We inspect harbour walls, dam faces and fish-farm nets from small boats and quays. We need a small inspection ROV with thrusters, flown over a tether by a crew of two.

1. Work at 300 m in salt water, sealed to IP68.
2. Send live 1080p video. The view must tilt at least 50° above and below level, with at least 5,000 lumens of dimmable light.
3. Move in any direction and turn on the spot. Hold position in a 0.5 m/s current from any side with 30 m of tether in the stream, and still be steerable with any one thruster dead.
4. Run 2.5 hours at a mean draw of 90 W. Our chargers are for 14.8 V lithium-ion packs.
5. Use our tether: 7.5 mm thick, one data pair. It may be bent to a 30 mm radius where it lies still and 40 mm where it works. Crews haul on it, so allow a 500 N pull.
6. Carry a 1 kg tool in view of the camera. Our tools stand on four M5 screws at 40 × 56 mm and are up to 60 mm wide and 100 mm high.
7. Fit a case of 650 × 480 × 350 mm inside, lifting gear included, and weigh no more than 22 kg in air.
8. Rise slowly and stay level if power is lost.
9. Let the crew change packs on an open deck without exposing camera or electronics to spray, and replace a damaged thruster in a plain workshop with hand tools.
10. Volume is 50 vehicles a year. The aim is a factory cost of 6,000 euros each, tooling spread over three years.

The maker is a small builder of subsea equipment with mills, lathes, a router and an electronics bench. Its regular suppliers do castings, welding, sheet metal, extrusion, moulding, printing, rubber, composites, grinding and coating.

**Design reasoning**

**What depth, current and tether ask**

At 300 m the sea presses with 1,025 × 9.81 × 300 = 3.0 MPa. The current pushes harder from the side than from ahead. A frame 520 long and 304 high at a drag coefficient of 1.2 takes 0.5 × 1,025 × 1.2 × 0.158 × 0.5² = 24 N, and 30 m of tether takes another 35 N. Thrust must therefore pass 59 N sideways. The 500 N haul is about three times the vehicle's weight, and it must not reach any seal.

**Two dry housings in an open frame**

One long housing for electronics and battery would save two flanges. With a 141 mm pack behind a 320 mm electronics bay, dome and cable fittings it becomes about 560 mm long, more than the 520 mm side plates that guard it. Every pack change would also open the electronics. I use two: above, a 4 inch pipe with the camera dome at its front, and below, a 3 inch pipe for the pack, whose weight there keeps the hull upright.

**Steering with one thruster dead**

Four level and two upright thrusters would cost less, but if one upright fails, the other rolls the hull as it lifts. I take eight. Four level ones stand at 45°, each with a 222 mm lever in yaw, and any three still give surge, sway and yaw. Four upright ones stand at 128 mm across and 111 mm along from the middle, and any three give heave, roll and pitch. Half the propellers are left-handed, placed so that their torques cancel in surge, sway and heave.

**Thrusters that run wet**

A dry motor needs a shaft seal against 3 MPa. A flooded brushless motor needs none, and water cools it and lubricates its plastic bushes. The propeller sits directly on the rotor.

At 490 rpm per volt the motor gives 0.0195 N·m per ampere: 0.29 N·m lasting at 15 A and 0.49 N·m at 25 A. Full thrust takes 0.35 N·m, so it is a short-time rating. At 3,800 rpm that is 140 W. Through the propeller's 32 cm² ring the ideal thrust is (4 × 1,025 × 0.0032 × 140²)^⅓ = 64 N. I count on 50 N ahead and 40 N astern, which makes about 127 N sideways.

**Keeping out 3 MPa**

Both tubes are 6061-T6 pipe, bored at the ends and hard anodised. Hoop stress is highest at the electronics tube's seal bore, where a 5.15 mm wall sees 35 MPa. Yield is about 275 MPa. Buckling, by Windenburg and Trilling's formula, would take over 40 MPa of sea pressure.

The rear cap is harder to justify. It is 12 mm thick, spans 91 mm and has eighteen holes for fittings. Bending over the 10.85 mm left under the O-ring recesses gives 65 MPa, and the narrowest web between holes raises that to about 165 MPa.

Each flange has two radial O-rings and a face ring, and a nylon cord locks it, so the joint between tube and flange has no screws. The dome is a bought acrylic one with a 5 mm wall: 3.0 × 48 / (2 × 5) = 14.4 MPa. Acrylic creeps, so this needs the supplier's rating as well.

**Frame, float and trim**

A welded metal frame would be stiff but heavy in water. Routed HDPE floats, does not corrode and needs no tooling. Side plates are 10 mm, the other plates 12 mm, joined by M5 screws into edge inserts. An aluminium bar carries the middle of the bottom plate, which I still expect to creep to about 2 mm of sag.

The float is milled from PVC subsea foam rated for 300 m. Its four notches are 108 mm wide round 100 mm nozzles. Seven steel ballast bars of 2.1 N each in water trim the hull. Up to four come off for a tool.

**Where the tether pulls**

The tether is clamped, goes once round a drum and leaves by a bell mouth at the stern. At a wet friction of 0.2, two clamp screws of 400 N hold 320 N, and the turn multiplies that by 3.5 to about 1,100 N. The drum bends the tether to 34 mm where it lies still. The bell's 45 mm surface keeps its middle line near 49 mm where it works.

A 30 × 12 mm aluminium bar takes the pull to the side plates. At its screw holes it sees 30 MPa when pulled astern and 80 MPa when pulled upward. The bell stands 56 mm behind the frame and can be knocked; that stays open until a bend limiter that folds aside takes its place.

**Power and cables**

Eight thrusters at full thrust would take up to 144 A. The pack lasts at 50 A, so the autopilot caps the total at 40 A, or 90 A for ten seconds. Each speed controller has its own 40 A fuse.

On each side four thruster and two lamp cables snap into combs and run aft to the rear cap. Where a cable enters a housing, its jacket ends in an epoxy-filled cup, so a cut cable does not leak inside. The two battery leads cross from one housing to the other inside the frame.

**Camera and lamps**

A micro servo tilts the camera at the dome's centre. About 30 g at 40 mm needs 0.012 N·m; the servo gives 0.07 N·m lasting. Four lamps of 1,500 lumens stand at the corners, away from the lens, so that less stirred-up silt is lit in front of it.

**Cost at fifty a year**

The cost aim rules out moulds for one-off pieces. Only the nozzle and its inlet ring, 400 of each a year, pay for tools. Propellers, cones, clamps and the tray are printed in PA12. Pipe, dome, motors, computer and camera are bought.

**Build and deck service**

The battery housing goes onto the bottom plate first, then side plates, cradles and cable rails, then the level thrusters on their decks and the upright ones on the side plates. The rear cap is filled with its fittings while bare. The electronics are screwed to it, the cables plugged, stern bar and rear plate fitted, and the tube slid over from the front. Float, lamps, thimble and ballast come last.

To change a pack, the crew pulls the cord, draws the battery cap aft on its spare lead and unplugs the pack in the open. A thruster is changed with its whole cable, so that job opens the electronics and belongs in the workshop.

**Check against the brief**

- Depth and IP68: to be tested. The tubes have margin, at 35 of 275 MPa. The rear cap reaches 165 MPa before the stress peaks at its hole edges, which have to be worked out, with their fatigue; the dome needs a rating, and the foam works at its limit.
- Depth reading: met. At 300 m the sensor must read 30.2 + 1.0 = 31.2 bar absolute. A 30 bar one would end at 298 m, or 288 m if it reads absolute pressure, so I take one for 100 bar, perhaps with coarser steps.
- Video, tilt and light: tilt and light are met, with ±60° and 6,000 lumens. The camera gives 1080p, but that your one pair carries it live isn't shown; the interface must be tried on the full length of tether.
- Current: to be tested. 59 N is needed and 127 N expected; on a diagonal only two level thrusters push, with about 90 N. Holding it from the side takes up to 4 × 18 × (59 / 127)^1.5 = 23 A and can empty the pack in some 40 minutes.
- Any direction, turning on the spot, one thruster dead: met by the layout.
- Endurance: 14.8 × 15.6 = 231 Wh gives 2.57 h at 90 W, to be tested. All lamps at full take 60 W of that, so they must be dimmed. A cold or worn pack loses more than the 3% to spare, so 3.5 Ah cells must replace the 2.6 Ah ones, if they stand the 90 A peak.
- Tether bends: 34 and 49 mm, met for pulls up to 75° upward or sideways from straight astern. Missed beyond that, and beyond about 45° downward, where the bell is cut short and the tether bends over its edge. A bend limiter that locks at no less than 40 mm must take the bell's place, fixed to the thimble; it has to be tested at 500 N, and it adds weight astern.
- 500 N pull: the bar, at 80 of 275 MPa, is well within its strength; the printed thimble and the side plates' screw holes are to be tested.
- Tool: the view is missed. The screw pattern fits, with 70 × 120 mm of room, but the tool stands straight under the dome and the camera looks down 60° at most, so only what reaches ahead of the frame is well in view; how much that is must be tested with the lens. A removable bracket must carry the tool forward into that view, and low, as the front thrusters' jets meet there. It needs foam of its own, because the ballast bars can't balance a dense tool that far ahead, and the trim has to be worked out again.
- Case: 576 × 420 × 304 mm with bell mouth and hanging shackle fits. The bend limiter must fold aside within the 650 − 520 = 130 mm behind the frame; to be checked. The shackle's single M5 eye is pulled sideways in a lift; its strength and its hold in the HDPE are still to be calculated.
- Mass: specified at 16 kg. With cables and all ballast I estimate 18.3 kg, still under 22 kg; to be weighed.
- Rising when dead: estimated 3 N light and level within 1° in sea water; to be trimmed in a tank. At 300 m the foam shrinks and takes part of those 3 N; I need its maker's figure, and a bar must come off if too little is left. Two bars come off for fresh water.
- Pack change: met; the electronics housing stays shut.
- Thruster change: hand tools are enough, but reaching the fitting's nut inside the crowded rear cap is to be tested.
- Cost: not costed; parts, labour and a 150th of the tooling must be added up against the 6,000 euros. Routed plates, printed small parts, standard pipe and only two moulds serve it.

I haven't yet put the bend limiter, the tool bracket and the 3.5 Ah cells into the model that follows. All three hold up its release.

design.py (build123d, millimetres) builds the pieces and their assembly, and ends with product, the parts list, where each made piece names the folder of its shop programs. Its other words: bodies: what moves as one, the first standing still; joins: how the copies of a body hold; joints: a tree, each at 0 in the pose drawn; order: each copy with the way it comes from, and how far; show: about six seconds of the product at work; slack: loose by nature, but captive; yearly: how many are made in a year; spec: the ratings, loads, sizes and flows of such a product; drives: what moves each axis; tools: tool points with their payload; balances: it walks, flies, swims or balances; harnesses: wires and cables with their ends, holds and runs, cut to length. Part 1 of 3:

FILE: design.py
"""Eight-thruster inspection ROV for 300 m. x across, y aft, z up; the dome looks toward -y."""

import math
from collections import namedtuple

from build123d import *


SIDES = (-1, 1)  # left and right; front and rear
CORNERS = [(sx, sy) for sy in SIDES for sx in SIDES]
STANDING = (Align.CENTER, Align.CENTER, Align.MIN)
HANGING = (Align.CENTER, Align.CENTER, Align.MAX)

# Fastenings
CLEAR = {2: 2.4, 2.5: 2.9, 3: 3.4, 4: 4.5, 5: 5.5, 6: 6.6, 10: 10.2, 12: 12.2}
INSERT_D, INSERT_L, INSERT_HOLE = 6, 10, 13  # M5 inserts in the plates' edges
SHORT_INSERT_L, SHORT_INSERT_HOLE = 8, 9.5  # M5 inserts in the bottom plate's underside
WELD_NUT_HOLE = 7  # for the pilot of a DIN 929 M5 weld nut
SINK_D = 11.2  # the head of an ISO 10642 M5 screw
PILOT, SMALL_PILOT = 2.3, 1.7  # for 2.9 and 2.2 tapping screws

# Frame
LENGTH, HEIGHT, INNER = 520, 304, 180  # INNER: from the middle to a side plate
SIDE_T, PLATE_T, SIDE_EDGE_R = 10, 12, 2
DECK_Z, BOTTOM_Z = 214, 30  # upper faces
WINDOW_Y, WINDOW_Z = (14, 232), (62, 190)  # side windows
HAND_HOLE, HAND_Z = (96, 44, 18), 242  # length, height and corner radius
BOTTOM_END, BOTTOM_DIP, BOTTOM_SLOT_X, BOTTOM_SLOT = 256, 9, 110, (384, 104)
CORNER_NOTCH, REAR_NOTCH_X = (130, 202), 158  # for the lower lamps and the driver of the float's screws
BOTTOM_SCREWS_Y = (-192, -64, 64, 192)
DECK_IN, DECK_END, DECK_R, DECK_SCREWS_Y = 64, 257, 39, (180, 242)
CRADLE_Y, CRADLE_END, CRADLE_SHELF, CRADLE_BELLY, CRADLE_SCREWS = 38, 36, 44, 68, (9, 27)  # heights below the deck
BATTERY_FOOT_X = 45
RAIL_X, RAIL_W, RAIL_T, RAIL_Y, RAIL_SINK, RAIL_SINK_D = 45, 16, 10, (-136, 108), 3, 10
RAIL_Z = DECK_Z - CRADLE_BELLY  # upper face
REAR_Y, REAR_SCREWS_Z = LENGTH / 2 - PLATE_T, (238, 286)
BAR_W, BAR_T, BAR_SCREWS_Y, BAR_THREAD_L, BAR_DRILL_L = 30, 12, (-8, 8), 13, 16  # the stern bar, between decks and rear plate
BAR_Y, BAR_Z = (LENGTH - BAR_W) / 2, DECK_Z + BAR_T / 2
TRUSS_PITCH, TRUSS_Z = 43, (248, 292)
STRAP_T, STRAP_W, STRAP_BEND, STRAP_HOLE, STRAP_EAR = 2, 12, 2, 13, 21  # hole and ear: beyond the saddle
EAR_W, EAR_FLARE = 16, (7, 9)  # an ear widens between these
LINER_T, LINER_FITTED, LINER_LIP = 3, 2.5, 1.5  # solid rubber, which keeps its squeeze at any depth
BALLAST, BALLAST_HOLE_PITCH = (110, 25, 12), 20  # a bar goes one hole to either side to trim the roll
STATION_FIRST, STATION_PITCH, STATIONS = -221, 28, 16  # pairs of inserts under the bottom plate
BALLAST_STATIONS = (1, 2, 3, 4, 9, 12, 13)  # level trim without a payload
TOOL_STATIONS = (0, 2)  # open at the top too: a gripper or sonar stands on the plate, on four M5 at 40 x 56
FLOOR_BAR_W, FLOOR_BAR_STATION = 16, 7
Eye = namedtuple("Eye", "d length collar collar_t r wire out")
SIDE_EYE, EYE_Y, EYE_Z = Eye(5, 18, 13, 4, 8.5, 4.5, 12), -145, 284
SHACKLE_WIRE, SHACKLE_R, SHACKLE_L, WASHER_T = 5, 8.5, 42, 1.2

# Float: cross-linked PVC subsea foam of 0.25 g/cm3 (grade HCP 50), which works at 300 m and crushes at 500 m.
# With seven bars the vehicle is about 3 N light in sea water; in fresh water two come off.
FLOAT_W, FLOAT_T, FLOAT_FRONT, FLOAT_REAR, FLOAT_EDGE_R = 359, 90, -254, REAR_Y - 0.5, 4
NOTCH_Y, NOTCH_W, SPINE = 111, 108, 114
BROW_R, BROW_Y, BROW_BLEND = 82, -211, 40
STERN_R, STERN_Y, STERN_BLEND = 62, 208, 25
DOME_BAY_Y, DOME_BAY_H, DOME_BAY_R = -176, 77, 36
TUNNEL_H, CROWN_H, STERN_BAY_H, HOLLOW_R = 40, 65, 67, 10  # room for the housing
STRAP_BAY_X, HAND_DEPTH, HAND_POCKET_H = 88, 60, 72
HEAD_ROOM = 4  # over the screw heads on the decks
VENT_D, VENT_X, VENTS_Y = 4, 169, (208, 28)
FLOAT_SCREW, FLOAT_INSERT_D, FLOAT_INSERT_L = (VENT_X, VENTS_Y[0]), 10, 16  # under the corner vents

# Pressure housings: 4 inch and 3 inch schedule 40 pipe
Housing = namedtuple("Housing", "od wall length seal flange circle bore mouth face_ring front z pry")  # pry: degrees below level
MAIN = Housing(114.3, 6.02, 320, 104, 126, 119, 84, 91, 99, -186, DECK_Z, 15)
PACK = Housing(88.9, 5.49, 240, 80, 102, 95, 60, 67, 75, -131, 84, 0)
DOME_END = MAIN._replace(mouth=85, pry=0)  # its lip carries the whole wall of the dome; it comes off with the tube
LIP, SPIGOT, SPIGOT_PLAY, SEAL_BORE_L = 8, 24, 0.12, 26
RELIEF, RELIEF_L, LEAD_IN = 1, 7.5, 20  # the O-rings stand 0.65 proud, so they pass the cord's groove and slot untouched
CORD_D, CORD_AT, CORD_GROOVE, CORD_SLOT = 2, 4, (2.2, 1.05), (24, 3)  # groove: width, depth
CORD_TURN = 55  # from below toward the right window
PRY_W, PRY_DEPTH, PRY_R = 12, 2.5, 4  # notches behind a flange's lip
SEAT_AT, SEAT_DEPTH, SEAT_L = 50, 1, PLATE_T + 2 * LINER_LIP + 0.4  # the liners lock the battery tube lengthwise in these
BATTERY_CRADLE_Y = (PACK.front + SEAT_AT, PACK.front + PACK.length - SEAT_AT)
SEAL_CORD, SEALS_AT, SEAL_GROOVE = 3, (12.5, 19), (4, 2.35)
FACE_CORD, FACE_GROOVE = 2, (2.8, 1.5)
RIM_T, CAP_T, CAP_STEP, CAP_SCREWS = 7, 12, 4, 6
DOME_R, DOME_WALL, DOME_RIM_D, DOME_RIM_T = 48, 5, 112, 4
DOME_Y = MAIN.front - LIP - DOME_RIM_T  # its centre
CAP_Y = MAIN.front + MAIN.length + LIP  # inner face of the rear cap
CLIP_T, CLIP_R, CLIP_OPENING, CLIP_TOP, CLIP_FOOT_T, CLIP_SLEEVE_D = 12, 65, 100, 36, 10.5, 4.5
CLIP_SCREW_X, CLIP_SCREWS_Y, CLIP_WASHER_T = 72, (174, 188), 0.5  # through the rear decks
CLIP_Y = CAP_Y + RIM_T  # its face on the cap's rim
CELLS_D, CELLS_L, PAD_D, PAD_HOLE, PAD_T, PAD_FITTED = 74, 141, 76, 30, 10, 7
SPACER_L = PACK.length - 2 * SPIGOT - PAD_FITTED - CELLS_L

# Cable entries: (x, height over the axis)
ENTRY_COLUMN, ENTRY_PITCH = 16, 18.5
THRUSTER_CABLE, LAMP_CABLE, POWER_CABLE, TETHER = 6.3, 4.5, 6.1, 7.5
HEAD_L, SHANK_L, THREAD_L, FLATS_L, CUP_L, BLANK_L = 18, 19, 11, 8, 12, 11
ENTRY_BORE_L = HEAD_L - CUP_L + SHANK_L
ENTRY_FLATS, ENTRY_NUT, NUT_T = {10: 14, 12: 17}, {10: 13, 12: 15}, 4
ENTRY_PLAY, ENTRY_EASE = 0.2, 0.4  # a bore over its cable; its far edge is eased
JACKET_END = 3  # over a cup's floor; from there on the epoxy closes round each core
THRUSTER_CORES, LAMP_CORES, POWER_CORES, TETHER_CORES = 4.1, 3.2, 4.3, 2  # across the cores
HEAD_OVER, RECESS_OVER, RECESS_H = 7, 4.2, 1.15  # over the thread's diameter
COMBS_Y, COMB_T, COMB_WALL, COMB_PITCH = (-120, -55, 20, 100), 8, 3, 8.5
COMB_X, COMB_TIP = (-13, 14), -16
COMB_WAIST = 0.3  # under the cable's diameter between a slot's two seats; the outer cable shuts the inner one in
CLIP_COMB_Z = RAIL_Z + 2  # the clip's own combs lift the cables out of the battery cap's way
THRUSTER_SLOTS = [(0, -12), (COMB_PITCH, -12), (0, -5), (COMB_PITCH, -5)]  # outboard of the rail's middle, and over its underside
LAMP_SLOTS = [(-COMB_PITCH, -5), (-COMB_PITCH, -10.5)]


def entry(column, row):
    return column * ENTRY_COLUMN, row * ENTRY_PITCH


THRUSTER_ENTRIES = [entry(sx * c, r) for c, r in ((1, 0.5), (2, 0), (1, -0.5), (2, -1)) for sx in SIDES]
LAMP_ENTRIES = [entry(sx * c, r) for c, r in ((2, 1), (1, 1.5)) for sx in SIDES]
POWER_ENTRIES = [entry(sx, -1.5) for sx in SIDES]
VALVE_ENTRY, TETHER_ENTRY, SENSOR_ENTRY, BLANK_ENTRY = (entry(0, r) for r in (2, 1, -1, -2))
MAIN_ENTRIES = [*THRUSTER_ENTRIES, *LAMP_ENTRIES, *POWER_ENTRIES, SENSOR_ENTRY, VALVE_ENTRY, BLANK_ENTRY]
PACK_ENTRIES = [entry(-1, 0.5), entry(1, 0.5), entry(0, -1)]

# Tether thimble: the origin is the drum's centre, level with the tether where it comes from the vehicle
THIMBLE_R, THIMBLE_PITCH, THIMBLE_RIM, THIMBLE_Z, THIMBLE_Y = 34, 12, 0.5, (-6, 22), 266  # radius and rise of the tether's middle line
THIMBLE_SCREWS = [(0, BAR_Y + 2 - THIMBLE_Y), *[(THIMBLE_R + 27, BAR_Y + y - THIMBLE_Y) for y in BAR_SCREWS_Y]]
THIMBLE_SEAT, THIMBLE_WASHER_T = 3, 1  # the washers of those screws lie on this level
BELL_R, BELL_FLARE, BELL_AT, BELL_NECK, BELL_RIM = 6 * TETHER, 75, 6, 13, 2.5  # the bell mouth: bend radius, degrees, start, outer radius, radius of the rim
GRIP_W, GRIP_Y, GRIP_CAP_T, GRIP_GAP = 40, (-26, 3), 13, 1
GROOVE_D, RIB_D, RIB_W, GRIP_RIBS = TETHER + 1, TETHER - 0.6, 4, (-21, -15, -9, -3)
GRIP_SCREWS = [(THIMBLE_R + sx * 14, -10) for sx in SIDES]

# Thruster: z runs from the nozzle's inlet toward the tail, the pad faces +x
NOZZLE_R, NOZZLE_L, THROAT_R, HUB_R, PROPELLER_R, PROPELLER_PITCH = 50, 46, 39, 20.5, 38, 70
BLADE = [(16, 20, 3), (24, 26, 2.6), (32, 29, 2.1), (PROPELLER_R + 1, 22, 1.5)]  # radius, chord, thickness
FOIL, CAMBER, TRAILING_EDGE = [(0.03, 0.3), (0.12, 0.75), (0.35, 1), (0.7, 0.65), (1, 0)], 0.04, 0.7  # shares of the chord and of the swell
SEAM_Z, NOZZLE_WALL, TONGUE, DRAFT, SEAT_W = 13, 2.3, 1.5, 1, 6.2
SEAM_CIRCLE, SEAM_BOSS_W, SEAM_SINK_D, SEAM_PILOT = 89, 6, 6, (2.5, 12)  # four screws cross the seam; pilot: diameter, depth
PAD_X, PAD_Z, PAD_W, PAD_SPACING = 52, 27.5, 30, 19
PAD_HOLES = [(y * PAD_SPACING / 2, PAD_Z + z * PAD_SPACING / 2) for y, z in ((0, -1), (1, 0), (0, 1), (-1, 0))]
ARM_END, ARM_Z, ARM_SEAT, TAB_W, TAB_Z = 45, 7, 47.5, 8, (2, SEAM_Z)
FIN_END, FIN_Z, FIN_SEAT, FIN_W, FIN_CHORD, FIN_ANGLE = 44, 40.5, 47.2, 6, 9, 45
BASE_Z, WEB_T, STATOR_Z, ROTOR_Z, TAIL_Z, NOSE_TIP = (-6, 6.5), 3.5, (9, 24), (8, 31), (34.5, 74), -39
STATOR_D, STATOR_BORE, ROTOR_D, BEARING_TUBE_END = 28, 11, 35, 25
SHAFT_D, SHAFT_L, SHAFT_OUT, BUSH_D, BUSH_L, END_PLAY, COLLAR_D, COLLAR_BORE, COLLAR_L = 5, 48, 2.5, 7, 6, 0.15, 11, 4.98, 6
JOURNAL_D, ROTOR_SEAT_L = 4.95, 7  # the shaft is full size in the rotor only, as the bush inside the stator swells inward when wet and warm
COLLAR_Z, SET_DEPTH, E_RING = BASE_Z[0] - 1 - END_PLAY, 0.3, (4, 0.7)  # groove for a DIN 6799 ring
LEAD_X, LEAD_W, LEAD_PLAY, LEAD_NOTCH = -12.8, 8, 0.3, 22  # the stator's square lead-out, from whose end the cable runs toward the nose
NOSE_SCREW_Y, HUB_SCREW_X, HUB_T = 15, 9, 2.5
SEAT_PLAY = 0.1  # a side, where a sintered seat enters its mate
LEVEL_AT, TOE, UPRIGHT_Z = (104, 210), 45, 216

# Lamps: z points out of the window
BEZEL_D, BEZEL_L, LAMP_D, LAMP_L, LAMP_THREAD = 38, 12, 30, 64, 33
PANE_D, PANE_T, PANE_SEAT, LAMP_BORE, REFLECTOR_L, LAMP_FLOOR = 26, 6, -8.1, 22, 10, -40
LAMP_X, UPPER_LAMP, LOWER_LAMP, LOWER_DIP = 157, (-253, 261), (-256, 34), 10
CLAMP_AT, CLAMP_W, CLAMP_R, CLAMP_SCREW, CLAMP_SLIT = -35, 16, 23.5, 19, 12
POCKET_R, POCKET_TOP = 24.5, 288
LAMP_TIE = (-156, 220)  # where an upper lamp's cable is tied to the side plate

# Electronics: y as in the vehicle, z over the tube's axis
TRAY_R, TRAY_RING_T, TRAY_CIRCLE, TRAY_Z = 50.5, 4, 91, -15
TRAY_Y = (MAIN.front + SPIGOT + 1, MAIN.front + MAIN.length - SPIGOT)
TRAY_MIDDLE = -64
PCB_T, BOARD_W, BOARD_Y, BOARD_Z = 1.6, 90, (-56, 64), -10
POST_HOLES = [(sx * 22, y) for y in (10, 54) for sx in SIDES]
BOARD_HOLES = [(sx * 22, -51) for sx in SIDES]
ESC_X, ESC_Y, ESC_SIZE, ESC_SOCKET = [sx * x for x in (5, 39, 15, 29) for sx in SIDES], 41, (6.4, 32, 17), 9
ESC_PINS, ESC_PIN_D, BULLET_PITCH, WIRE_HOLE = (-8, 12), 2, 5.5, 4.4
BOARD_SOCKETS = {"J1": (7, 18), "J2": (-37, -7.5), "J3": (37, -7.5), "J4": (-29, -22.5), "J5": (29, -22.5),
                 "J6": (0, -51), "J7": (-3.75, -41), "J8": (8.75, -10), "J9": (-36, -46)}
SIGNALS = ["GND", "CURRENT", "VOLTAGE", "PWM4", "PWM8", "PWM6", "PWM2", "PWM1", "PWM5", "PWM7", "PWM3", "LIGHT", "LEAK", "GND"]
POST_L, HAT_POST_L = 25, 11
INTERFACE_Y, INTERFACE_Z = 32, BOARD_Z + PCB_T + POST_L
PI_Y, PI_Z = -124, -2  # the middle of its holes
PI_HOLES = [(sx * 24.5, sy * 29) for sx, sy in CORNERS]  # Raspberry Pi, 49 x 58
MOUNT_HOLES = [(-12, -22), (4, -22)]
SERVO_TAB_X, SERVO_HOLES_Y, HORN_X, HORN_SCREW = 5, (-8.5, 19.5), 18, 6
MOUNT_SIDE, SLEEVE_D, SLEEVE_L = 1 - HORN_X, 5, 5
FORK_T, FORK_Y, CAMERA_Y, CAMERA_HOLES, TILT = 3, -15.5, -22.5, 28, 60


# ---------------------------------------------------------------- places


def frame(origin, z_dir, x_dir=None):
    return Location(Plane(origin, x_dir=x_dir, z_dir=z_dir))


def spot(place, x=0, y=0, z=0):
    return [round(v, 3) for v in (place * Pos(x, y, z)).position]


def way(place, x=0, y=0, z=0):
    return [round(v, 6) for v in (place * Pos(x, y, z)).position - place.position]


def level_place(sx, sy):
    flow = Vector(-sx * math.sin(math.radians(TOE)), sy * math.cos(math.radians(TOE)), 0)
    middle = Vector(sx * LEVEL_AT[0], sy * LEVEL_AT[1], DECK_Z - PLATE_T - PAD_X)
    return frame(middle - flow * NOZZLE_L / 2, flow, (0, 0, 1))


def tube_ends(h):
    """Front and rear end of a tube: z points out of it, y up."""
    return [frame((0, h.front, h.z), (0, -1, 0), (1, 0, 0)), frame((0, h.front + h.length, h.z), (0, 1, 0), (-1, 0, 0))]


def lamp_place(sx, at, dip):
    return frame((sx * LAMP_X, *at), (0, -math.cos(math.radians(dip)), -math.sin(math.radians(dip))), (sx, 0, 0))


def circle_points(d, count, start):
    return [(d / 2 * math.cos(a), d / 2 * math.sin(a)) for a in (math.radians(start + k * 360 / count) for k in range(count))]


def cap_holes(h):
    return circle_points(h.circle, CAP_SCREWS, 30)


def liner_seat(h):
    return h.od / 2 - (SEAT_DEPTH if h == PACK else 0)


def saddle(h):
    return liner_seat(h) + LINER_FITTED


def strap_holes(h):
    return [(sx * (saddle(h) + STRAP_HOLE), 0) for sx in SIDES]


def station(k):
    return STATION_FIRST + k * STATION_PITCH


UPRIGHTS = [frame((sx * (INNER - PAD_X), sy * NOTCH_Y, UPRIGHT_Z), (0, 0, 1), (sx, 0, 0)) for sx, sy in CORNERS]
THRUSTERS = [level_place(*c) for c in CORNERS] + UPRIGHTS
HANDS = (1, 1, -1, -1, -1, 1, 1, -1)  # the propellers' torques cancel in surge, sway and heave
LAMPS = [lamp_place(sx, UPPER_LAMP, 0) for sx in SIDES] + [lamp_place(sx, LOWER_LAMP, LOWER_DIP) for sx in SIDES]
TRAY_HOLES = circle_points(TRAY_CIRCLE, 4, 45)
RAIL_HOLES = (-CRADLE_Y, CRADLE_Y)
TOP_HOLE, *CLIP_HOLES = circle_points(MAIN.circle, CAP_SCREWS, 90)
CLIP_FEET = [(sx * CLIP_SCREW_X, y) for sx in SIDES for y in CLIP_SCREWS_Y]
FLOOR_BAR_AT = (station(FLOOR_BAR_STATION), BOTTOM_Z - PLATE_T - BAR_T / 2)
BAR_SCREWS = [FLOOR_BAR_AT, *[(BAR_Y + y, BAR_Z) for y in BAR_SCREWS_Y]]  # (y, z) on a side plate
FRAME_SCREWS = [  # (y, z) on a side plate
    *[(y, BOTTOM_Z - PLATE_T / 2) for y in BOTTOM_SCREWS_Y],
    *[(sy * CRADLE_Y, DECK_Z - z) for sy in SIDES for z in CRADLE_SCREWS],
    *[(sy * y, DECK_Z - PLATE_T / 2) for sy in SIDES for y in DECK_SCREWS_Y],
    *[(REAR_Y + PLATE_T / 2, z) for z in REAR_SCREWS_Z],
]

# Through holes of the plates by diameter, and the mouths of their inserts, as the plates lie flat
SIDE_HOLES = {
    CLEAR[3]: [(sy * NOTCH_Y + y, UPRIGHT_Z + z) for sy in SIDES for y, z in PAD_HOLES] + [(LAMP_TIE[0] + s * 5, LAMP_TIE[1]) for s in SIDES],
    CLEAR[4]: [tuple(spot(lamp, 0, s * CLAMP_SCREW, CLAMP_AT)[1:]) for lamp in LAMPS[::2] for s in SIDES],
    CLEAR[5]: [*FRAME_SCREWS, *BAR_SCREWS, (EYE_Y, EYE_Z)],
}
BATTERY_FEET = [(sx * BATTERY_FOOT_X, y) for y in BATTERY_CRADLE_Y for sx in SIDES]
BOTTOM_HOLES = {CLEAR[5]: BATTERY_FEET + [(sx * BALLAST_HOLE_PITCH, station(k)) for k in TOOL_STATIONS for sx in SIDES]}
STATION_HOLES = [(sx * BALLAST_HOLE_PITCH, station(k)) for k in range(STATIONS) if station(k) not in BATTERY_CRADLE_Y for sx in SIDES]
DECK_HOLES = {CLEAR[3]: [tuple(spot(level_place(1, 1), PAD_X, y, z)[:2]) for y, z in PAD_HOLES], CLEAR[5]: [FLOAT_SCREW, *CLIP_FEET[2:]]}


def in_edge(x, y, dx, dy):
    return frame((x, y, PLATE_T / 2), (dx, dy, 0))


BOTTOM_INSERTS = [in_edge(sx * INNER, y, sx, 0) for sx in SIDES for y in BOTTOM_SCREWS_Y]
DECK_INSERTS = [in_edge(INNER, y, 1, 0) for y in DECK_SCREWS_Y]
REAR_INSERTS = [in_edge(sx * INNER, z, sx, 0) for sx in SIDES for z in REAR_SCREWS_Z]
CRADLE_INSERTS = [
    *[in_edge(sx * INNER, -z, sx, 0) for sx in SIDES for z in CRADLE_SCREWS],
    *[in_edge(sx * RAIL_X, -CRADLE_BELLY, 0, -1) for sx in SIDES],
]
CRADLE_BORES = [in_edge(x, -CRADLE_SHELF, 0, -1) for x, _ in strap_holes(MAIN)]  # the straps are slackened from below, with the float on
BATTERY_CRADLE_INSERTS = [
    *[in_edge(*at, 0, 1) for at in strap_holes(PACK)],
    *[in_edge(sx * BATTERY_FOOT_X, BOTTOM_Z - PACK.z, 0, -1) for sx in SIDES],
]


# ---------------------------------------------------------------- sketches and features that pieces share


def outline(points):
    """A face through (x, y) corners; (x, y, r) is reached by an arc, clockwise if r is positive."""
    with BuildSketch() as sketch:
        with BuildLine():
            for a, b in zip(points, points[1:] + points[:1]):
                RadiusArc(a[:2], b[:2], b[2]) if len(b) == 3 else Line(a[:2], b)
        make_face()
    face = sketch.face()
    return face if face.normal_at().Z > 0 else -face


def rounded(points):
    """A face through (x, y, corner radius) corners."""
    with BuildSketch() as sketch:
        add(outline([p[:2] for p in points]))
        for x, y, r in points:
            if r:
                fillet(sketch.vertices().sort_by_distance((x, y, 0))[0], r)
    return sketch.face()


def half_section(points):
    """The (radius, z) outline of a round piece, to be revolved."""
    return Plane.XZ * outline(points)


def block(x, y, z, mode=Mode.ADD):
    """A box between the limits x, y and z."""
    with Locations((min(x), min(y), min(z))):
        Box(*(abs(b - a) for a, b in (x, y, z)), align=Align.MIN, mode=mode)


def rod(d, z0, z1, at=((0, 0),), mode=Mode.ADD):
    """Cylinders along z, from z0 to z1."""
    with Locations(*[(x, y, min(z0, z1)) for x, y in at]):
        Cylinder(d / 2, abs(z1 - z0), align=STANDING, mode=mode)


def bore(d, z0, z1, at=((0, 0),)):
    rod(d, z0, z1, at, Mode.SUBTRACT)


def through_holes(holes):
    for d, points in holes.items():
        with Locations(*points):
            Hole(d / 2)


def plate(sketch, holes, inserts):
    with BuildPart() as part:
        extrude(sketch, PLATE_T)
        through_holes(holes)
        with Locations(*inserts):
            bore(INSERT_D, -INSERT_HOLE, 0)
    return part.part


# ---------------------------------------------------------------- frame


def side_sketch():
    (near, far), (low, high), end = WINDOW_Y, WINDOW_Z, LENGTH / 2
    sill, lintel = BOTTOM_Z + 14, DECK_Z - CRADLE_END - 6
    window = [(near, sill, 20), (far - 62, sill, 30), (far - 36, low + 8, 20), (far, low + 8, 16), (far, high, 20),
              (82, high, 20), (58, lintel, 20), (near, lintel, 20)]
    with BuildSketch() as sketch:
        add(rounded([(-end, 0, 14), (end, 0, 14), (end, HEIGHT, 10), (-end, HEIGHT, 10)]))
        for sy in SIDES:
            add(rounded([(sy * y, z, r) for y, z, r in window]), mode=Mode.SUBTRACT)
        with Locations((0, HAND_Z)):
            RectangleRounded(*HAND_HOLE, mode=Mode.SUBTRACT)
    return sketch.face()


def make_side_plate():
    with BuildPart() as part:
        extrude(side_sketch(), SIDE_T)
        fillet(part.faces().filter_by(Plane.XY).edges(), SIDE_EDGE_R)
        through_holes(SIDE_HOLES)
    return part.part


def bottom_sketch():
    x, y = CORNER_NOTCH
    right = [(55, -BOTTOM_END, 150), (x, -BOTTOM_END, 8), (x, -y, 6), (INNER, -y, 0), (INNER, y, 0), (REAR_NOTCH_X, y, 6), (REAR_NOTCH_X, BOTTOM_END - 20, 8)]
    with BuildSketch() as sketch:
        add(rounded([(0, BOTTOM_DIP - BOTTOM_END, 200), *right, *[(-x, y, r) for x, y, r in reversed(right)]]))
        with Locations(*[(sx * BOTTOM_SLOT_X, 0) for sx in SIDES]):  # the upright thrusters blow through these
            SlotOverall(*BOTTOM_SLOT, rotation=90, mode=Mode.SUBTRACT)
    return sketch.face()


def make_bottom_plate():
    """Drawn with its underside up."""
    with BuildPart() as part:
        add(plate(bottom_sketch(), BOTTOM_HOLES, BOTTOM_INSERTS))
        bore(INSERT_D, PLATE_T - SHORT_INSERT_HOLE, PLATE_T, STATION_HOLES)
    return part.part


def deck_sketch():
    start = NOTCH_Y + NOTCH_W / 2
    return rounded([(DECK_IN, start, 8), (INNER, start, 0), (INNER, DECK_END, 0), (DECK_IN, DECK_END, DECK_R)])


def make_deck_plate():
    return plate(deck_sketch(), DECK_HOLES, DECK_INSERTS)


def rear_sketch():
    low, high = TRUSS_Z
    with BuildSketch() as sketch:
        add(outline([(-INNER, DECK_Z + BAR_T), (INNER, DECK_Z + BAR_T), (INNER, HEIGHT), (-INNER, HEIGHT)]))
        for k in range(-3, 4):
            wide, narrow = (high, low) if k % 2 else (low, high)
            x = k * TRUSS_PITCH
            add(rounded([(x - 25, wide, 9), (x + 25, wide, 9), (x + 7, narrow, 9), (x - 7, narrow, 9)]), mode=Mode.SUBTRACT)
    return sketch.face()


def make_rear_plate():
    return plate(rear_sketch(), {}, REAR_INSERTS)


def cradle_sketch():
    keel = [(22, -CRADLE_BELLY - RAIL_T, 12), (32, -CRADLE_BELLY, 8)]  # the rails pull on it when the tube is drawn off
    shelf = [(60, -CRADLE_BELLY, 5), (60, -CRADLE_SHELF, 6), (88, -CRADLE_SHELF, 15)]
    right = [*keel, *shelf, (104, -CRADLE_END, 30), (INNER, -CRADLE_END, 0), (INNER, 0, 0)]
    with BuildSketch() as sketch:
        add(rounded([*right, *[(-x, y, r) for x, y, r in reversed(right)]]))
        Circle(saddle(MAIN), mode=Mode.SUBTRACT)
        with Locations(*[(sx * 122, -CRADLE_END / 2) for sx in SIDES]):
            SlotOverall(68, 16, mode=Mode.SUBTRACT)
    return sketch.face()


def make_tube_cradle():
    with BuildPart() as part:
        add(plate(cradle_sketch(), {}, CRADLE_INSERTS))
        with Locations(*CRADLE_BORES):
            bore(CLEAR[5], -CRADLE_SHELF, 0)
    return part.part


def battery_cradle_sketch():
    foot, top = BOTTOM_SLOT_X - BOTTOM_SLOT[1] / 2 - 2, saddle(PACK) + STRAP_EAR
    right = [(foot, BOTTOM_Z - PACK.z, 0), (top, -20, 20), (top, 0, 0)]
    with BuildSketch() as sketch:
        add(rounded([*right, *[(-x, y, r) for x, y, r in reversed(right)]]))
        Circle(saddle(PACK), mode=Mode.SUBTRACT)
    return sketch.face()


def make_battery_cradle():
    return plate(battery_cradle_sketch(), {}, BATTERY_CRADLE_INSERTS)


def rail_sketch():
    return rounded([(sx * RAIL_W / 2, y, 4) for sx, y in ((-1, RAIL_Y[0]), (1, RAIL_Y[0]), (1, RAIL_Y[1]), (-1, RAIL_Y[1]))])


def make_cable_rail():
    with BuildPart() as part:
        extrude(rail_sketch(), RAIL_T)
        with Locations(*[(0, y, RAIL_T) for y in RAIL_HOLES]):
            CounterBoreHole(CLEAR[5] / 2, RAIL_SINK_D / 2, RAIL_SINK)
        bore(PILOT, 0, RAIL_T, [(0, y) for y in COMBS_Y])
    return part.part


def comb_sketch(back):
    """Teeth into which six cables snap from below. back: the corners above them, from inboard to outboard."""
    inboard, outboard = COMB_X
    with BuildSketch() as sketch:
        add(rounded([*back, (outboard, -1, 0), (outboard, COMB_TIP, 0), (-6, COMB_TIP, 0), (inboard, COMB_TIP + 2, 0), (inboard, -1, 0)]))
        for d, slots in ((THRUSTER_CABLE, THRUSTER_SLOTS), (LAMP_CABLE, LAMP_SLOTS)):
            with Locations(*slots):
                Circle(d / 2, mode=Mode.SUBTRACT)
                Rectangle(0.8 * d, -COMB_TIP, align=(Align.CENTER, Align.MAX), mode=Mode.SUBTRACT)
            outer, inner = sorted({z for _, z in slots})
            with Locations(*[(x, z) for x, z in slots if z == inner]):
                Rectangle(d - COMB_WAIST, inner - outer, align=(Align.CENTER, Align.MAX), mode=Mode.SUBTRACT)
    return sketch.face()


def make_cable_comb():
    """Slides onto a rail"""
    half, top = RAIL_W / 2 + COMB_WALL, RAIL_T + COMB_WALL
    teeth = comb_sketch([(-half, 2, 0), (-half, top, 2), (half, top, 2), (half, 2, 0)])
    with BuildPart() as part:
        with BuildSketch(Plane.XZ):
            add(teeth)
            with Locations((0, RAIL_T)):
                Rectangle(RAIL_W + 0.4, RAIL_T + 0.4, align=(Align.CENTER, Align.MAX), mode=Mode.SUBTRACT)
        extrude(amount=COMB_T / 2, both=True)
        bore(3.2, RAIL_T, top)
    return part.part


def strap_rise(h):
    """The angle over the cradle's top at which a strap's arch meets the bend of its ear."""
    return math.asin((STRAP_T + STRAP_BEND) / (saddle(h) + STRAP_T + STRAP_BEND))


def strap_plan(tip):
    """A strap's corners seen from above, clockwise, if its ears end at -tip and tip."""
    narrow, wide = (tip - STRAP_EAR + x for x in EAR_FLARE)
    quarter = [(narrow, STRAP_W / 2), (wide, EAR_W / 2), (tip - 2, EAR_W / 2), (tip, EAR_W / 2 - 2)]
    right = [*quarter, *[(x, -y) for x, y in reversed(quarter)]]
    return [*right, *[(-x, -y) for x, y in right]]


def strap(h, hole):
    r, a, t = saddle(h), strap_rise(h), STRAP_T
    bend, ear, c, s = (r + t + STRAP_BEND) * math.cos(a), r + STRAP_EAR, math.cos(a), math.sin(a)
    section = [(ear, 0), (ear, t), (bend, t), ((r + t) * c, (r + t) * s, STRAP_BEND), (-(r + t) * c, (r + t) * s, -r - t),
               (-bend, t, STRAP_BEND), (-ear, t), (-ear, 0), (-bend, 0), (-r * c, r * s, -STRAP_BEND - t), (r * c, r * s, r),
               (bend, 0, -STRAP_BEND - t)]
    with BuildPart() as part:
        extrude(Plane.XZ * outline(section), EAR_W / 2, both=True)
        extrude(outline(strap_plan(ear)), h.od, mode=Mode.INTERSECT)
        bore(hole, 0, t, strap_holes(h))
    return part.part


def make_tube_strap():
    return strap(MAIN, WELD_NUT_HOLE)


def make_battery_strap():
    return strap(PACK, CLEAR[5])


BALLAST_HOLES = [(k * BALLAST_HOLE_PITCH, 0) for k in range(-2, 3)]


def sunk_holes(points, z):
    """For M5 screws whose heads lie flush in the underside at z."""
    with Locations(*[frame((x, y, z), (0, 0, -1)) for x, y in points]):
        CounterSinkHole(CLEAR[5] / 2, SINK_D / 2, counter_sink_angle=90)


def make_ballast_bar():
    with BuildPart() as part:
        Box(*BALLAST, align=HANGING)
        sunk_holes(BALLAST_HOLES, -BALLAST[2])
    return part.part


def make_mounting_clip():
    """Holds the rear cap by five of its screws, on steel sleeves. Its feet lie under the rear decks, level with the tube's axis,
    so the 150 N that push the tube over its seals can't tip the flange. z = 0 lies on the cap's rim"""
    inside, comb = MAIN.circle / 2 - CAP_STEP + 0.3, CLIP_COMB_Z - MAIN.z
    toe, side = CLIP_SCREWS_Y[1] - CLIP_Y + 7, CLIP_SCREW_X + 7
    foot = outline([(inside - 1, 0), (inside + 5, 0), (side, CLIP_T + 2), (side, toe - 5), (side - 5, toe), (inside - 1, toe)])
    rib = outline([(-PLATE_T, CLIP_T), (-PLATE_T, toe), (-4, toe), (16, CLIP_T)])
    teeth = Pos(RAIL_X, comb) * comb_sketch([(COMB_X[0], 16, 0), (COMB_X[1], 44, 0)])
    with BuildPart() as part:
        extrude(Plane.XZ.offset(PLATE_T) * foot, CLIP_FOOT_T)
        extrude(Plane.YZ.offset(inside - 1) * rib, 7)
        extrude(teeth, COMB_T)
        mirror(about=Plane.YZ)
        add(make_ring(2 * CLIP_R, CLIP_OPENING, 0, CLIP_T))
        block((-CLIP_R, CLIP_R), (CLIP_TOP, CLIP_R), (0, CLIP_T), Mode.SUBTRACT)
        bore(2 * inside, 0, CAP_T - RIM_T + 0.4)
        bore(CLIP_SLEEVE_D + 0.3, 0, CLIP_T, CLIP_HOLES)
        with Locations(Plane.XZ):
            bore(INSERT_D, PLATE_T, PLATE_T + CLIP_FOOT_T, [(x, y - CLIP_Y) for x, y in CLIP_FEET])
    return part.part


def cross_bar(width, screws):
    """A bar between the side plates, with M5 threads in its ends."""
    with BuildPart() as part:
        Box(2 * INNER, width, BAR_T)
        with Locations(*[frame((sx * INNER, y, 0), (sx, 0, 0)) for sx in SIDES for y in screws]):
            bore(5, -BAR_THREAD_L, 0)
            bore(4.2, -BAR_DRILL_L, 0)
    return part.part


FLOOR_BAR_HOLES = [(sx * BALLAST_HOLE_PITCH, 0) for sx in SIDES]
STERN_BAR_HOLES = [(x - THIMBLE_R, y + THIMBLE_Y - BAR_Y) for x, y in THIMBLE_SCREWS]


def make_floor_bar():
    """Carries the middle of the bottom plate: under battery and ballast that sags less than 1 mm, and about 2 mm once it has crept"""
    with BuildPart() as part:
        add(cross_bar(FLOOR_BAR_W, [0]))
        sunk_holes(FLOOR_BAR_HOLES, -BAR_T / 2)
    return part.part


def make_stern_bar():
    """Takes the tether's pull to the side plates: 500 N astern bends it 0.3 mm at 25 MPa, and upward 1.6 mm at 63 MPa"""
    with BuildPart() as part:
        add(cross_bar(BAR_W, BAR_SCREWS_Y))
        bore(5, -BAR_T, BAR_T, STERN_BAR_HOLES)  # M5
    return part.part


def thimble_turn(angle):
    """The tether's middle line, so many degrees round the drum."""
    return THIMBLE_R * math.cos(math.radians(angle)), THIMBLE_R * math.sin(math.radians(angle)), THIMBLE_PITCH * angle / 360


def grip_groove():
    """The tether's room in the clamp, less the ribs that bite into its jacket."""
    with BuildPart() as part, Locations(frame((THIMBLE_R, 0, 0), (0, 1, 0))):
        rod(GROOVE_D + 0.4, GRIP_Y[0] - 12, GRIP_Y[1] + 1)
        for y in GRIP_RIBS:
            add(make_ring(GROOVE_D + 1, RIB_D, y - RIB_W / 2, y + RIB_W / 2), mode=Mode.SUBTRACT)
    return part.part


def grip_sketch(play=0):
    half, (start, end) = GRIP_W / 2 + play, GRIP_Y
    return rounded([(THIMBLE_R + sx * half, y, 3) for sx, y in ((-1, start - play), (1, start - play), (1, end + play), (-1, end + play))])


def make_tether_thimble():
    """Screwed under the stern bar, above the jets. The tether is clamped, goes once round the drum and leaves by a bell mouth,
    which bends it no tighter than six diameters. At a wet friction of 0.2 two screws of 400 N hold 320 N, and the turn makes that 1100 N"""
    (low, top), (lug, front), flare, throat = THIMBLE_Z, THIMBLE_SCREWS[1], math.radians(BELL_FLARE), GROOVE_D / 2 + 0.2
    lip, back = ((throat + BELL_R - r * math.cos(flare), BELL_AT + r * math.sin(flare)) for r in (BELL_R, BELL_R - 2 * BELL_RIM))
    on_exit, exit_axis = Pos(THIMBLE_R, 0, THIMBLE_PITCH), Axis((THIMBLE_R, 0, THIMBLE_PITCH), (0, 1, 0))
    bell = outline([(throat, BELL_AT), (*lip, BELL_R), (*back, BELL_RIM + 0.01), (BELL_NECK, BELL_AT + 10, -32), (BELL_NECK, BELL_AT - 2), (throat, BELL_AT - 2)])
    mouth = outline([(0, -1), (throat, -1), (throat, BELL_AT), (*lip, BELL_R), (0, lip[1])])
    jaw = rounded([(10, GRIP_Y[0], 0), (lug - 9, GRIP_Y[0], 2), (lug - 9, front - 7, 3), (lug + 8, front - 7, 6), (lug + 8, 2, 12), (THIMBLE_R + 6, 24, 0), (10, 24, 0)])
    with BuildPart() as turn:
        with BuildLine() as path:
            Helix(THIMBLE_PITCH, THIMBLE_PITCH, THIMBLE_R)
        with BuildSketch(Plane.XZ), Locations((THIMBLE_R, 0)):
            Circle(GROOVE_D / 2)
        sweep(path=path.line, is_frenet=True)
    with BuildPart() as fairlead:
        revolve(on_exit * bell, exit_axis)
        split(bisect_by=Plane.XY.offset(low))
        fillet(fairlead.faces().sort_by(Axis.Z)[0].edges(), 1.5)
    with BuildPart() as part:
        rod(2 * (THIMBLE_R + THIMBLE_RIM), low, top)
        extrude(Pos(Z=GRIP_GAP / 2) * jaw, top - GRIP_GAP / 2)
        revolve(on_exit * mouth, exit_axis, mode=Mode.SUBTRACT)
        add(fairlead.part)
        add([turn.part, grip_groove()], mode=Mode.SUBTRACT)
        extrude(Pos(Z=GRIP_GAP / 2) * grip_sketch(0.5), 2 * low, mode=Mode.SUBTRACT)
        bore(30, low, top, [(-6, 6)])
        bore(CLEAR[5], low, top, THIMBLE_SCREWS)
        bore(10.6, low, THIMBLE_SEAT, THIMBLE_SCREWS)
        bore(5, 0, 10.5, GRIP_SCREWS)  # M4 inserts
    return part.part


def make_tether_clamp_cap():
    with BuildPart() as part:
        extrude(Pos(Z=-GRIP_CAP_T) * grip_sketch(), GRIP_CAP_T - GRIP_GAP / 2)
        add(grip_groove(), mode=Mode.SUBTRACT)
        bore(CLEAR[4], -GRIP_CAP_T, 0, GRIP_SCREWS)
    return part.part


# ---------------------------------------------------------------- float


def float_sketch():
    half = FLOAT_W / 2
    with BuildSketch() as sketch:
        add(outline([(-half, FLOAT_FRONT), (half, FLOAT_FRONT), (half, FLOAT_REAR), (-half, FLOAT_REAR)]))
        with Locations(*[(sx * half, sy * NOTCH_Y) for sx, sy in CORNERS]):
            SlotOverall(FLOAT_W - SPINE, NOTCH_W, mode=Mode.SUBTRACT)
        with Locations((0, BROW_Y - BROW_R)):
            Circle(BROW_R, mode=Mode.SUBTRACT)
        with Locations((0, STERN_Y + STERN_R)):
            SlotCenterToCenter(2 * STERN_R, 2 * STERN_R, rotation=90, mode=Mode.SUBTRACT)
        for y, r in ((FLOAT_FRONT, BROW_BLEND), (FLOAT_REAR, STERN_BLEND)):
            fillet([v for v in sketch.vertices() if abs(v.Y - y) < 0.01 and abs(v.X) < half - 1], r)
    return sketch.face()


def float_hollows():
    """(name, outline, height) of all that is milled out of the underside. Each is open below, and air leaves along its roof"""
    def pocket(x0, x1, y0, y1):
        return rounded([(x, y, HOLLOW_R) for x, y in ((x0, y0), (x1, y0), (x1, y1), (x0, y1))])

    mouth, ahead, beside, hand = FLOAT_FRONT - 0.5, FLOAT_FRONT - 24, INNER + 12, HAND_HOLE[0] / 2
    bay = [(DECK_IN, DOME_BAY_Y, HOLLOW_R), (DECK_IN, mouth, DOME_BAY_R), (115, mouth, HOLLOW_R), (115, ahead, HOLLOW_R)]
    return [
        ("tunnel", pocket(-66, 66, DOME_BAY_Y - 24, STERN_Y - 24), TUNNEL_H),
        ("tunnel crown", pocket(-45, 45, DOME_BAY_Y - 12, STERN_Y - 24), CROWN_H),
        ("strap bay", pocket(-STRAP_BAY_X, STRAP_BAY_X, -CRADLE_Y - EAR_W / 2 - 2, CRADLE_Y + EAR_W / 2 + 2), CROWN_H),
        *[("hand pocket", pocket(sx * (INNER - HAND_DEPTH), sx * beside, 2 - hand, hand - 2), HAND_POCKET_H) for sx in SIDES],
        ("rebate for the stern bar", pocket(-beside, beside, LENGTH / 2 - BAR_W - 1, REAR_Y + 12), BAR_T + 1),
        ("room for the clip's screws", pocket(-CLIP_SCREW_X - 9, CLIP_SCREW_X + 9, CLIP_SCREWS_Y[0] - 9, CLIP_SCREWS_Y[1] + 9), HEAD_ROOM),
        ("stern bay", pocket(-51, 51, CAP_Y - LIP - 10, STERN_Y - 12), STERN_BAY_H),
        ("dome bay", rounded([*bay, *[(-x, y, r) for x, y, r in reversed(bay)]]), DOME_BAY_H),
    ]


FLOAT_SCREWS = [(sx * FLOAT_SCREW[0], sy * FLOAT_SCREW[1]) for sx, sy in CORNERS]
FLOAT_VENTS = [(sx * VENT_X, sy * y) for y in VENTS_Y for sx, sy in CORNERS]
FLOAT_RECESSES = [(sx * x, sy * y) for sx, sy in CORNERS for x, y in DECK_HOLES[CLEAR[3]]]  # over the level thrusters' screws


def make_float():
    axis, top = UPPER_LAMP[1] - DECK_Z, POCKET_TOP - DECK_Z
    lamp_pocket = [(INNER, axis - POCKET_R, 0), (INNER, top, 0), (LAMP_X - POCKET_R, top, 0), (LAMP_X - POCKET_R, axis - POCKET_R, POCKET_R)]
    with BuildPart() as part:
        extrude(float_sketch(), FLOAT_T)
        rim = part.faces().sort_by(Axis.Z)[-1].edges()
        fillet([e for e in rim if abs(e.center().X) < FLOAT_W / 2 - 1], FLOAT_EDGE_R)
        for _, sketch, height in float_hollows():
            extrude(sketch, height, mode=Mode.SUBTRACT)
        for sx in SIDES:
            section = Plane.XZ.offset(NOTCH_Y) * rounded([(sx * x, z, r) for x, z, r in lamp_pocket])
            extrude(section, LENGTH / 2 - NOTCH_Y, mode=Mode.SUBTRACT)
        bore(FLOAT_INSERT_D + 0.2, 0, FLOAT_INSERT_L, FLOAT_SCREWS)
        bore(FLOAT_INSERT_D + 0.2, 0, HEAD_ROOM, FLOAT_RECESSES)
        bore(VENT_D, 0, FLOAT_T, FLOAT_VENTS)
    return part.part


# ---------------------------------------------------------------- pressure housings
# Turned pieces are given by their outside and inside lines, (radius, z), each in order of falling z.


def turned(outside, inside):
    """The half section between an outside and an inside line."""
    back = [(*p[:2], *(-r for r in q[2:])) for p, q in zip(inside, [*inside[1:], ()])]
    return half_section([*outside, *reversed(back)])


def groove(r0, r1, middle, width):
    revolve(half_section([(r0, middle - width / 2), (r1, middle - width / 2), (r1, middle + width / 2), (r0, middle + width / 2)]), mode=Mode.SUBTRACT)


def broken(r, top, bottom, edge=0.5):
    """A plain diameter with both edges chamfered; a negative edge for a bore."""
    return [(r - edge, top), (r, top - abs(edge)), (r, bottom + abs(edge)), (r - edge, bottom)]


def lead_in_length():
    return RELIEF / math.tan(math.radians(LEAD_IN))


def tube_mouth(h):
    """Relief, lead-in and seal bore, from the tube's end inward."""
    r = h.seal / 2
    return [(r + RELIEF + 0.4, 0), (r + RELIEF, -1), (r + RELIEF, -RELIEF_L), (r, -RELIEF_L - lead_in_length()), (r, -SEAL_BORE_L),
            (h.od / 2 - h.wall, -SEAL_BORE_L - 1)]


def tube_seats(h):
    """(root radius, middle, width) of the liners' seats. The electronics tube has none, as it slides off its tray."""
    return [(liner_seat(h), z, SEAT_L) for z in (-SEAT_AT, SEAT_AT - h.length) if h == PACK]


def tube(h):
    mouth = tube_mouth(h)
    inside = mouth + [(r, -h.length - z) for r, z in reversed(mouth)]
    with BuildPart() as part:
        revolve(turned([(h.od / 2, 0), (h.od / 2, -h.length)], inside))
        for root, middle, width in tube_seats(h):
            groove(root, h.od, middle, width)
        for z in (-CORD_AT, CORD_AT - h.length):
            groove(h.bore / 2, h.seal / 2 + RELIEF + CORD_GROOVE[1], z, CORD_GROOVE[0])
            with BuildSketch(Plane.XZ), Locations((0, z)):
                SlotOverall(*CORD_SLOT)
            extrude(amount=h.od, mode=Mode.SUBTRACT)
    return part.part


def make_electronics_tube():
    return tube(MAIN)


def make_battery_tube():
    return tube(PACK)


def flange_lines(h):
    spigot, step = (h.seal - SPIGOT_PLAY) / 2, 0.4 - RELIEF_L
    outside = [*broken(h.flange / 2, LIP, 0), (spigot + RELIEF, 0), (spigot + RELIEF, step), (spigot, step - lead_in_length()),
               (spigot, 1 - SPIGOT), (spigot - 0.5, -SPIGOT)]
    inside = [(h.mouth / 2 + 0.5, LIP), (h.mouth / 2, LIP - 0.5), (h.mouth / 2, -8), (h.bore / 2, -11), (h.bore / 2, 1 - SPIGOT), (h.bore / 2 + 0.5, -SPIGOT)]
    return outside, inside


def flange_grooves(h):
    """(root radius, middle, width) of the grooves for the locking cord and the two radial seals."""
    return [(h.seal / 2 + RELIEF - CORD_GROOVE[1], -CORD_AT, CORD_GROOVE[0]), *[(h.seal / 2 - SEAL_GROOVE[1], -at, SEAL_GROOVE[0]) for at in SEALS_AT]]


def pry_notches(h):
    """A flat blade, twisted in each, lifts the flange off the tube's end. It reaches the rear ones through the side windows."""
    near, far, half = h.seal / 2 + RELIEF + 1, h.flange / 2 + 8, PRY_W / 2
    return [Rot(Z=-sx * h.pry) * rounded([(sx * x, y, PRY_R) for x, y in ((near, -half), (far, -half), (far, half), (near, half))]) for sx in SIDES]


def flange(h, tray_holes):
    ring, (width, depth) = (h.face_ring + FACE_CORD) / 2, FACE_GROOVE
    with BuildPart() as part:
        revolve(turned(*flange_lines(h)))
        for root, middle, wide in flange_grooves(h):
            groove(root, h.od / 2, middle, wide)
        for notch in pry_notches(h):
            extrude(notch, PRY_DEPTH, mode=Mode.SUBTRACT)
        groove(ring - width / 2, ring + width / 2, LIP, 2 * depth)
        bore(3, 0, LIP, cap_holes(h))  # M3
        if tray_holes:
            bore(3, -SPIGOT, 7.5 - SPIGOT, tray_holes)  # M3
            bore(2.5, -SPIGOT, 9.5 - SPIGOT, tray_holes)
    return part.part


def make_seal_flange():
    return flange(MAIN, TRAY_HOLES)


def make_dome_flange():
    return flange(DOME_END, [])


def make_battery_flange():
    return flange(PACK, [])


def cap_line(h):
    boss = h.circle / 2 - CAP_STEP
    return [(boss - 1, CAP_T), (boss, CAP_T - 1), (boss, RIM_T), *broken(h.flange / 2, RIM_T, 0)]


def seen_from_aft(entries):
    return [(-x, z) for x, z in entries]


def entry_cap(h, entries):
    with BuildPart() as part:
        revolve(turned(cap_line(h), [(0, CAP_T), (0, 0)]))
        bore(CLEAR[3], 0, RIM_T, cap_holes(h))
        for size, points in entries.items():
            with Locations(*[(x, y, CAP_T) for x, y in points]):
                CounterBoreHole(CLEAR[size] / 2, (size + RECESS_OVER) / 2, RECESS_H)
    return part.part


REAR_CAP_ENTRIES = {10: seen_from_aft(MAIN_ENTRIES), 12: [TETHER_ENTRY]}
BATTERY_CAP_ENTRIES = {10: seen_from_aft(PACK_ENTRIES)}


def make_rear_cap():
    return entry_cap(MAIN, REAR_CAP_ENTRIES)


def make_battery_rear_cap():
    return entry_cap(PACK, BATTERY_CAP_ENTRIES)


def make_battery_front_cap():
    with BuildPart() as part:
        revolve(turned(broken(PACK.flange / 2, RIM_T, 0), [(0, RIM_T), (0, 0)]))
        bore(CLEAR[3], 0, RIM_T, cap_holes(PACK))
    return part.part


def dome_lines():
    inner = DOME_R - DOME_WALL
    return ([(0, DOME_R), (DOME_R, 0, DOME_R), (DOME_RIM_D / 2, 0), (DOME_RIM_D / 2, -DOME_RIM_T)],
            [(0, inner), (inner, 0, inner), (inner, -DOME_RIM_T)])


def make_dome():
    with BuildPart() as part:
        revolve(turned(*dome_lines()))
    return part.part

def dome_ring_lines():
    opening, seat = DOME_R + 0.6, DOME_RIM_D / 2 + 0.25
    return (broken(MAIN.flange / 2, RIM_T, 0),
            [(opening + 1, RIM_T), (opening, RIM_T - 1), (opening, DOME_RIM_T), (seat, DOME_RIM_T), (seat, 0)])


def make_dome_ring():
    with BuildPart() as part:
        revolve(turned(*dome_ring_lines()))
        bore(CLEAR[3], 0, RIM_T, cap_holes(MAIN))
    return part.part


def plug_line(size, head):
    return [*broken((size + HEAD_OVER) / 2, head, 0, 0.4), (size / 2, 0), (size / 2, 0.7 - SHANK_L), (size / 2 - 0.7, -SHANK_L)]


def plug(size, head, cable=None):
    """A bulkhead fitting with a fine thread, spanner flats and, for a cable, a bore and a potting cup."""
    with BuildPart() as part:
        revolve(turned(plug_line(size, head), [(0, head), (0, -SHANK_L)]))
        for s in SIDES:
            block((-size, size), (s * ENTRY_FLATS[size] / 2, s * size), (head - FLATS_L, head), Mode.SUBTRACT)
        if cable:
            with Locations((0, 0, head)):
                CounterBoreHole((cable + ENTRY_PLAY) / 2, size / 2, CUP_L)
            chamfer(part.faces().sort_by(Axis.Z)[0].inner_wires()[0].edges(), ENTRY_EASE)
    return part.part


def make_penetrator():
    return plug(10, HEAD_L, THRUSTER_CABLE)


def make_small_penetrator():
    """For a lamp's cable, or for a power cable's core."""
    return plug(10, HEAD_L, LAMP_CABLE)


def make_tether_penetrator():
    return plug(12, HEAD_L, TETHER)


def make_blank_plug():
    return plug(10, BLANK_L)


def make_battery_pad():
    with BuildPart() as part:
        rod(PAD_D, 0, PAD_T)
        bore(PAD_HOLE, 0, PAD_T)
    return part.part


def make_battery_spacer():
    """Bonded on the pack. Its three posts keep the pack against its pad, and fingers draw it out by their ledges"""
    outer, inner, ledge = CELLS_D / 2 + 1, CELLS_D / 2 - 3, PACK.bore / 2 - 3
    with BuildPart() as post:
        revolve(half_section([(ledge, 0), (outer, 0), (outer, SPACER_L - 1), (outer - 1, SPACER_L), (ledge, SPACER_L), (ledge, SPACER_L - 4),
                              (inner, SPACER_L - 4), (inner, 8), (ledge, 3)]), revolution_arc=30)
    with BuildPart() as part:
        add(make_ring(2 * outer, 2 * ledge, 0, 3))
        with PolarLocations(0, 3, 75):
            add(post.part)
    return part.part


# ---------------------------------------------------------------- thruster


def radial(angle, r, z):
    """A place at radius r whose z points away from the thruster's axis."""
    return Rot(Z=angle) * Pos(r, 0, z) * Rot(Y=90)


ARM_SCREWS = [radial(a, ARM_SEAT, ARM_Z) for a in range(0, 360, 90)]
FIN_SCREWS = [radial(FIN_ANGLE + a, FIN_SEAT, FIN_Z) for a in (0, 180)]
INLET_HOLES = [(3.2, 4, ARM_SCREWS)]  # diameter, depth, places
NOZZLE_VENTS = [radial(s * angle, FIN_SEAT + 0.2, z) for s in SIDES for angle, z in ((26, 32), (35, 29), (55, 32), (145, 32))]  # each room between the bosses floods
NOZZLE_HOLES = [(3.2, 4, FIN_SCREWS), (2, 3, NOZZLE_VENTS)]
SEAM_HOLES = circle_points(SEAM_CIRCLE, 4, FIN_ANGLE)
SEAM_SCREWS = [Pos(x, y, SEAM_Z - NOZZLE_WALL) * Rot(X=180) for x, y in SEAM_HOLES]
NOSE_SCREWS = [Pos(0, s * NOSE_SCREW_Y, BASE_Z[0] - 3) * Rot(X=180) for s in SIDES]


def wedges(count, angle, radii, width, z, height):
    """Takes away radial blocks that grow by the draft from z on."""
    with BuildSketch(Plane.XY.offset(z)) as sketch, PolarLocations(sum(radii) / 2, count, angle):
        Rectangle(radii[1] - radii[0], width)
    extrude(sketch.sketch, height, taper=-DRAFT, mode=Mode.SUBTRACT)


def cored_holes(d, depth, places):
    """Blind holes that narrow from d by half the draft."""
    with Locations(*places):
        Cone(d / 2, d / 2 - depth * math.tan(math.radians(DRAFT)) / 2, depth, align=STANDING, mode=Mode.SUBTRACT)


def inlet_ring_moulding():
    """The nozzle's hollow lip, with a notch for each arm of the motor base and a well for each screw of the seam."""
    inner, outer = THROAT_R + NOZZLE_WALL, NOZZLE_R - NOZZLE_WALL
    with BuildPart() as hollow:
        revolve(half_section([(inner, SEAM_Z), (44.8, 4.4, -20), (outer - TONGUE - 0.2, 4.8, -0.7), (outer - TONGUE, SEAM_Z)]))
        wedges(4, 0, (HUB_R, NOZZLE_R), TAB_W + 2 * NOZZLE_WALL, SEAM_Z, -SEAM_Z)
        wedges(4, FIN_ANGLE, (HUB_R, NOZZLE_R), SEAM_SINK_D + 3, SEAM_Z, -SEAM_Z)
    with BuildPart() as part:
        revolve(half_section([(outer - TONGUE, SEAM_Z), (outer - 0.1, SEAM_Z), (outer - 0.7, SEAM_Z + 1.2), (outer - TONGUE + 0.1, SEAM_Z + 1.2)]))
        block((0, NOZZLE_R), (-PAD_W / 2 - 0.7, PAD_W / 2 + 0.7), (0, NOZZLE_L), Mode.SUBTRACT)  # the gap in the tongue clocks the ring
        wedges(4, FIN_ANGLE, (HUB_R, NOZZLE_R), SEAM_BOSS_W + 0.6, SEAM_Z, 2)
        revolve(half_section([(THROAT_R, SEAM_Z), (46, 0.5, -20), (NOZZLE_R - 0.2, 3, -2.8), (NOZZLE_R, SEAM_Z)]))
        add(hollow.part, mode=Mode.SUBTRACT)
        wedges(4, 0, (HUB_R, ARM_END), TAB_W + 0.3, SEAM_Z, -SEAM_Z)
        wedges(4, 0, (ARM_SEAT, NOZZLE_R + 1), SEAT_W, ARM_Z + SEAT_W / 2, -SEAM_Z)
        with Locations(*SEAM_SCREWS):
            Cone(SEAM_SINK_D / 2, SEAM_SINK_D / 2 + SEAM_Z * math.tan(math.radians(DRAFT)), SEAM_Z, align=STANDING, mode=Mode.SUBTRACT)
        bore(3.2, 0, SEAM_Z, SEAM_HOLES)
    return part.part


def nozzle_moulding():
    """Double walled and screwed to the inlet ring, through whose notches it floods"""
    inner, outer = THROAT_R + NOZZLE_WALL, NOZZLE_R - NOZZLE_WALL
    section = [(THROAT_R, SEAM_Z), (NOZZLE_R, SEAM_Z), (NOZZLE_R - 0.04, SEAM_Z + 2), (47.6, 23, 25), (47, NOZZLE_L - 1.2), (44.8, NOZZLE_L - 0.4, -1.25), (THROAT_R + 0.3, 32, -21)]
    with BuildPart() as hollow:
        revolve(half_section([(inner, SEAM_Z), (outer, SEAM_Z), (45.4, 22, 25), (45, 38), (42.8, 38), (inner + 0.5, 34)]))
        wedges(1, 0, (HUB_R, PAD_X), PAD_W + 1, SEAM_Z, NOZZLE_L)
        wedges(4, FIN_ANGLE, (HUB_R, NOZZLE_R), SEAM_BOSS_W, SEAM_Z, NOZZLE_L)
        wedges(4, FIN_ANGLE, (HUB_R, NOZZLE_R), FIN_W + 2 * NOZZLE_WALL, FIN_Z - FIN_CHORD / 2 - NOZZLE_WALL, FIN_CHORD)
    with BuildPart() as pad:
        extrude(Plane.YZ.offset(PAD_X) * rounded([(-PAD_W / 2, 0, 0), (PAD_W / 2, 0, 0), (PAD_W / 2, 42, 6), (-PAD_W / 2, 42, 6)]), -10, taper=-2)
        split(bisect_by=Plane.XY.offset(SEAM_Z))
        bore(2 * ARM_END, 0, NOZZLE_L)
    with BuildPart() as pocket:
        with BuildSketch(Plane.YZ.offset(PAD_X)):
            with Locations((0, PAD_Z - 0.5)):
                RectangleRounded(PAD_W - 2 * NOZZLE_WALL, 23, 3)
            with Locations(*PAD_HOLES):
                Circle(4.2, mode=Mode.SUBTRACT)
        extrude(amount=-13, taper=DRAFT)
        bore(2 * inner + 1, 0, NOZZLE_L)
    with BuildPart() as part:
        revolve(half_section(section))
        add(pad.part)
        add([hollow.part, pocket.part], mode=Mode.SUBTRACT)
        wedges(4, FIN_ANGLE, (HUB_R, FIN_END), FIN_W + 0.3, FIN_Z - FIN_CHORD / 2, FIN_CHORD + 2)
        cored_holes(*SEAM_PILOT, [Pos(x, y, SEAM_Z) for x, y in SEAM_HOLES])
        cored_holes(2.4, 8, [frame((x, y, FIN_Z - FIN_CHORD / 2), (0, 0, -1)) for x, y in circle_points(2 * FIN_END - 2.6, 4, FIN_ANGLE)])  # against sinks
        with Locations(Plane.YZ):
            bore(4, PAD_X - 9, PAD_X, PAD_HOLES)  # M3 inserts
    return part.part
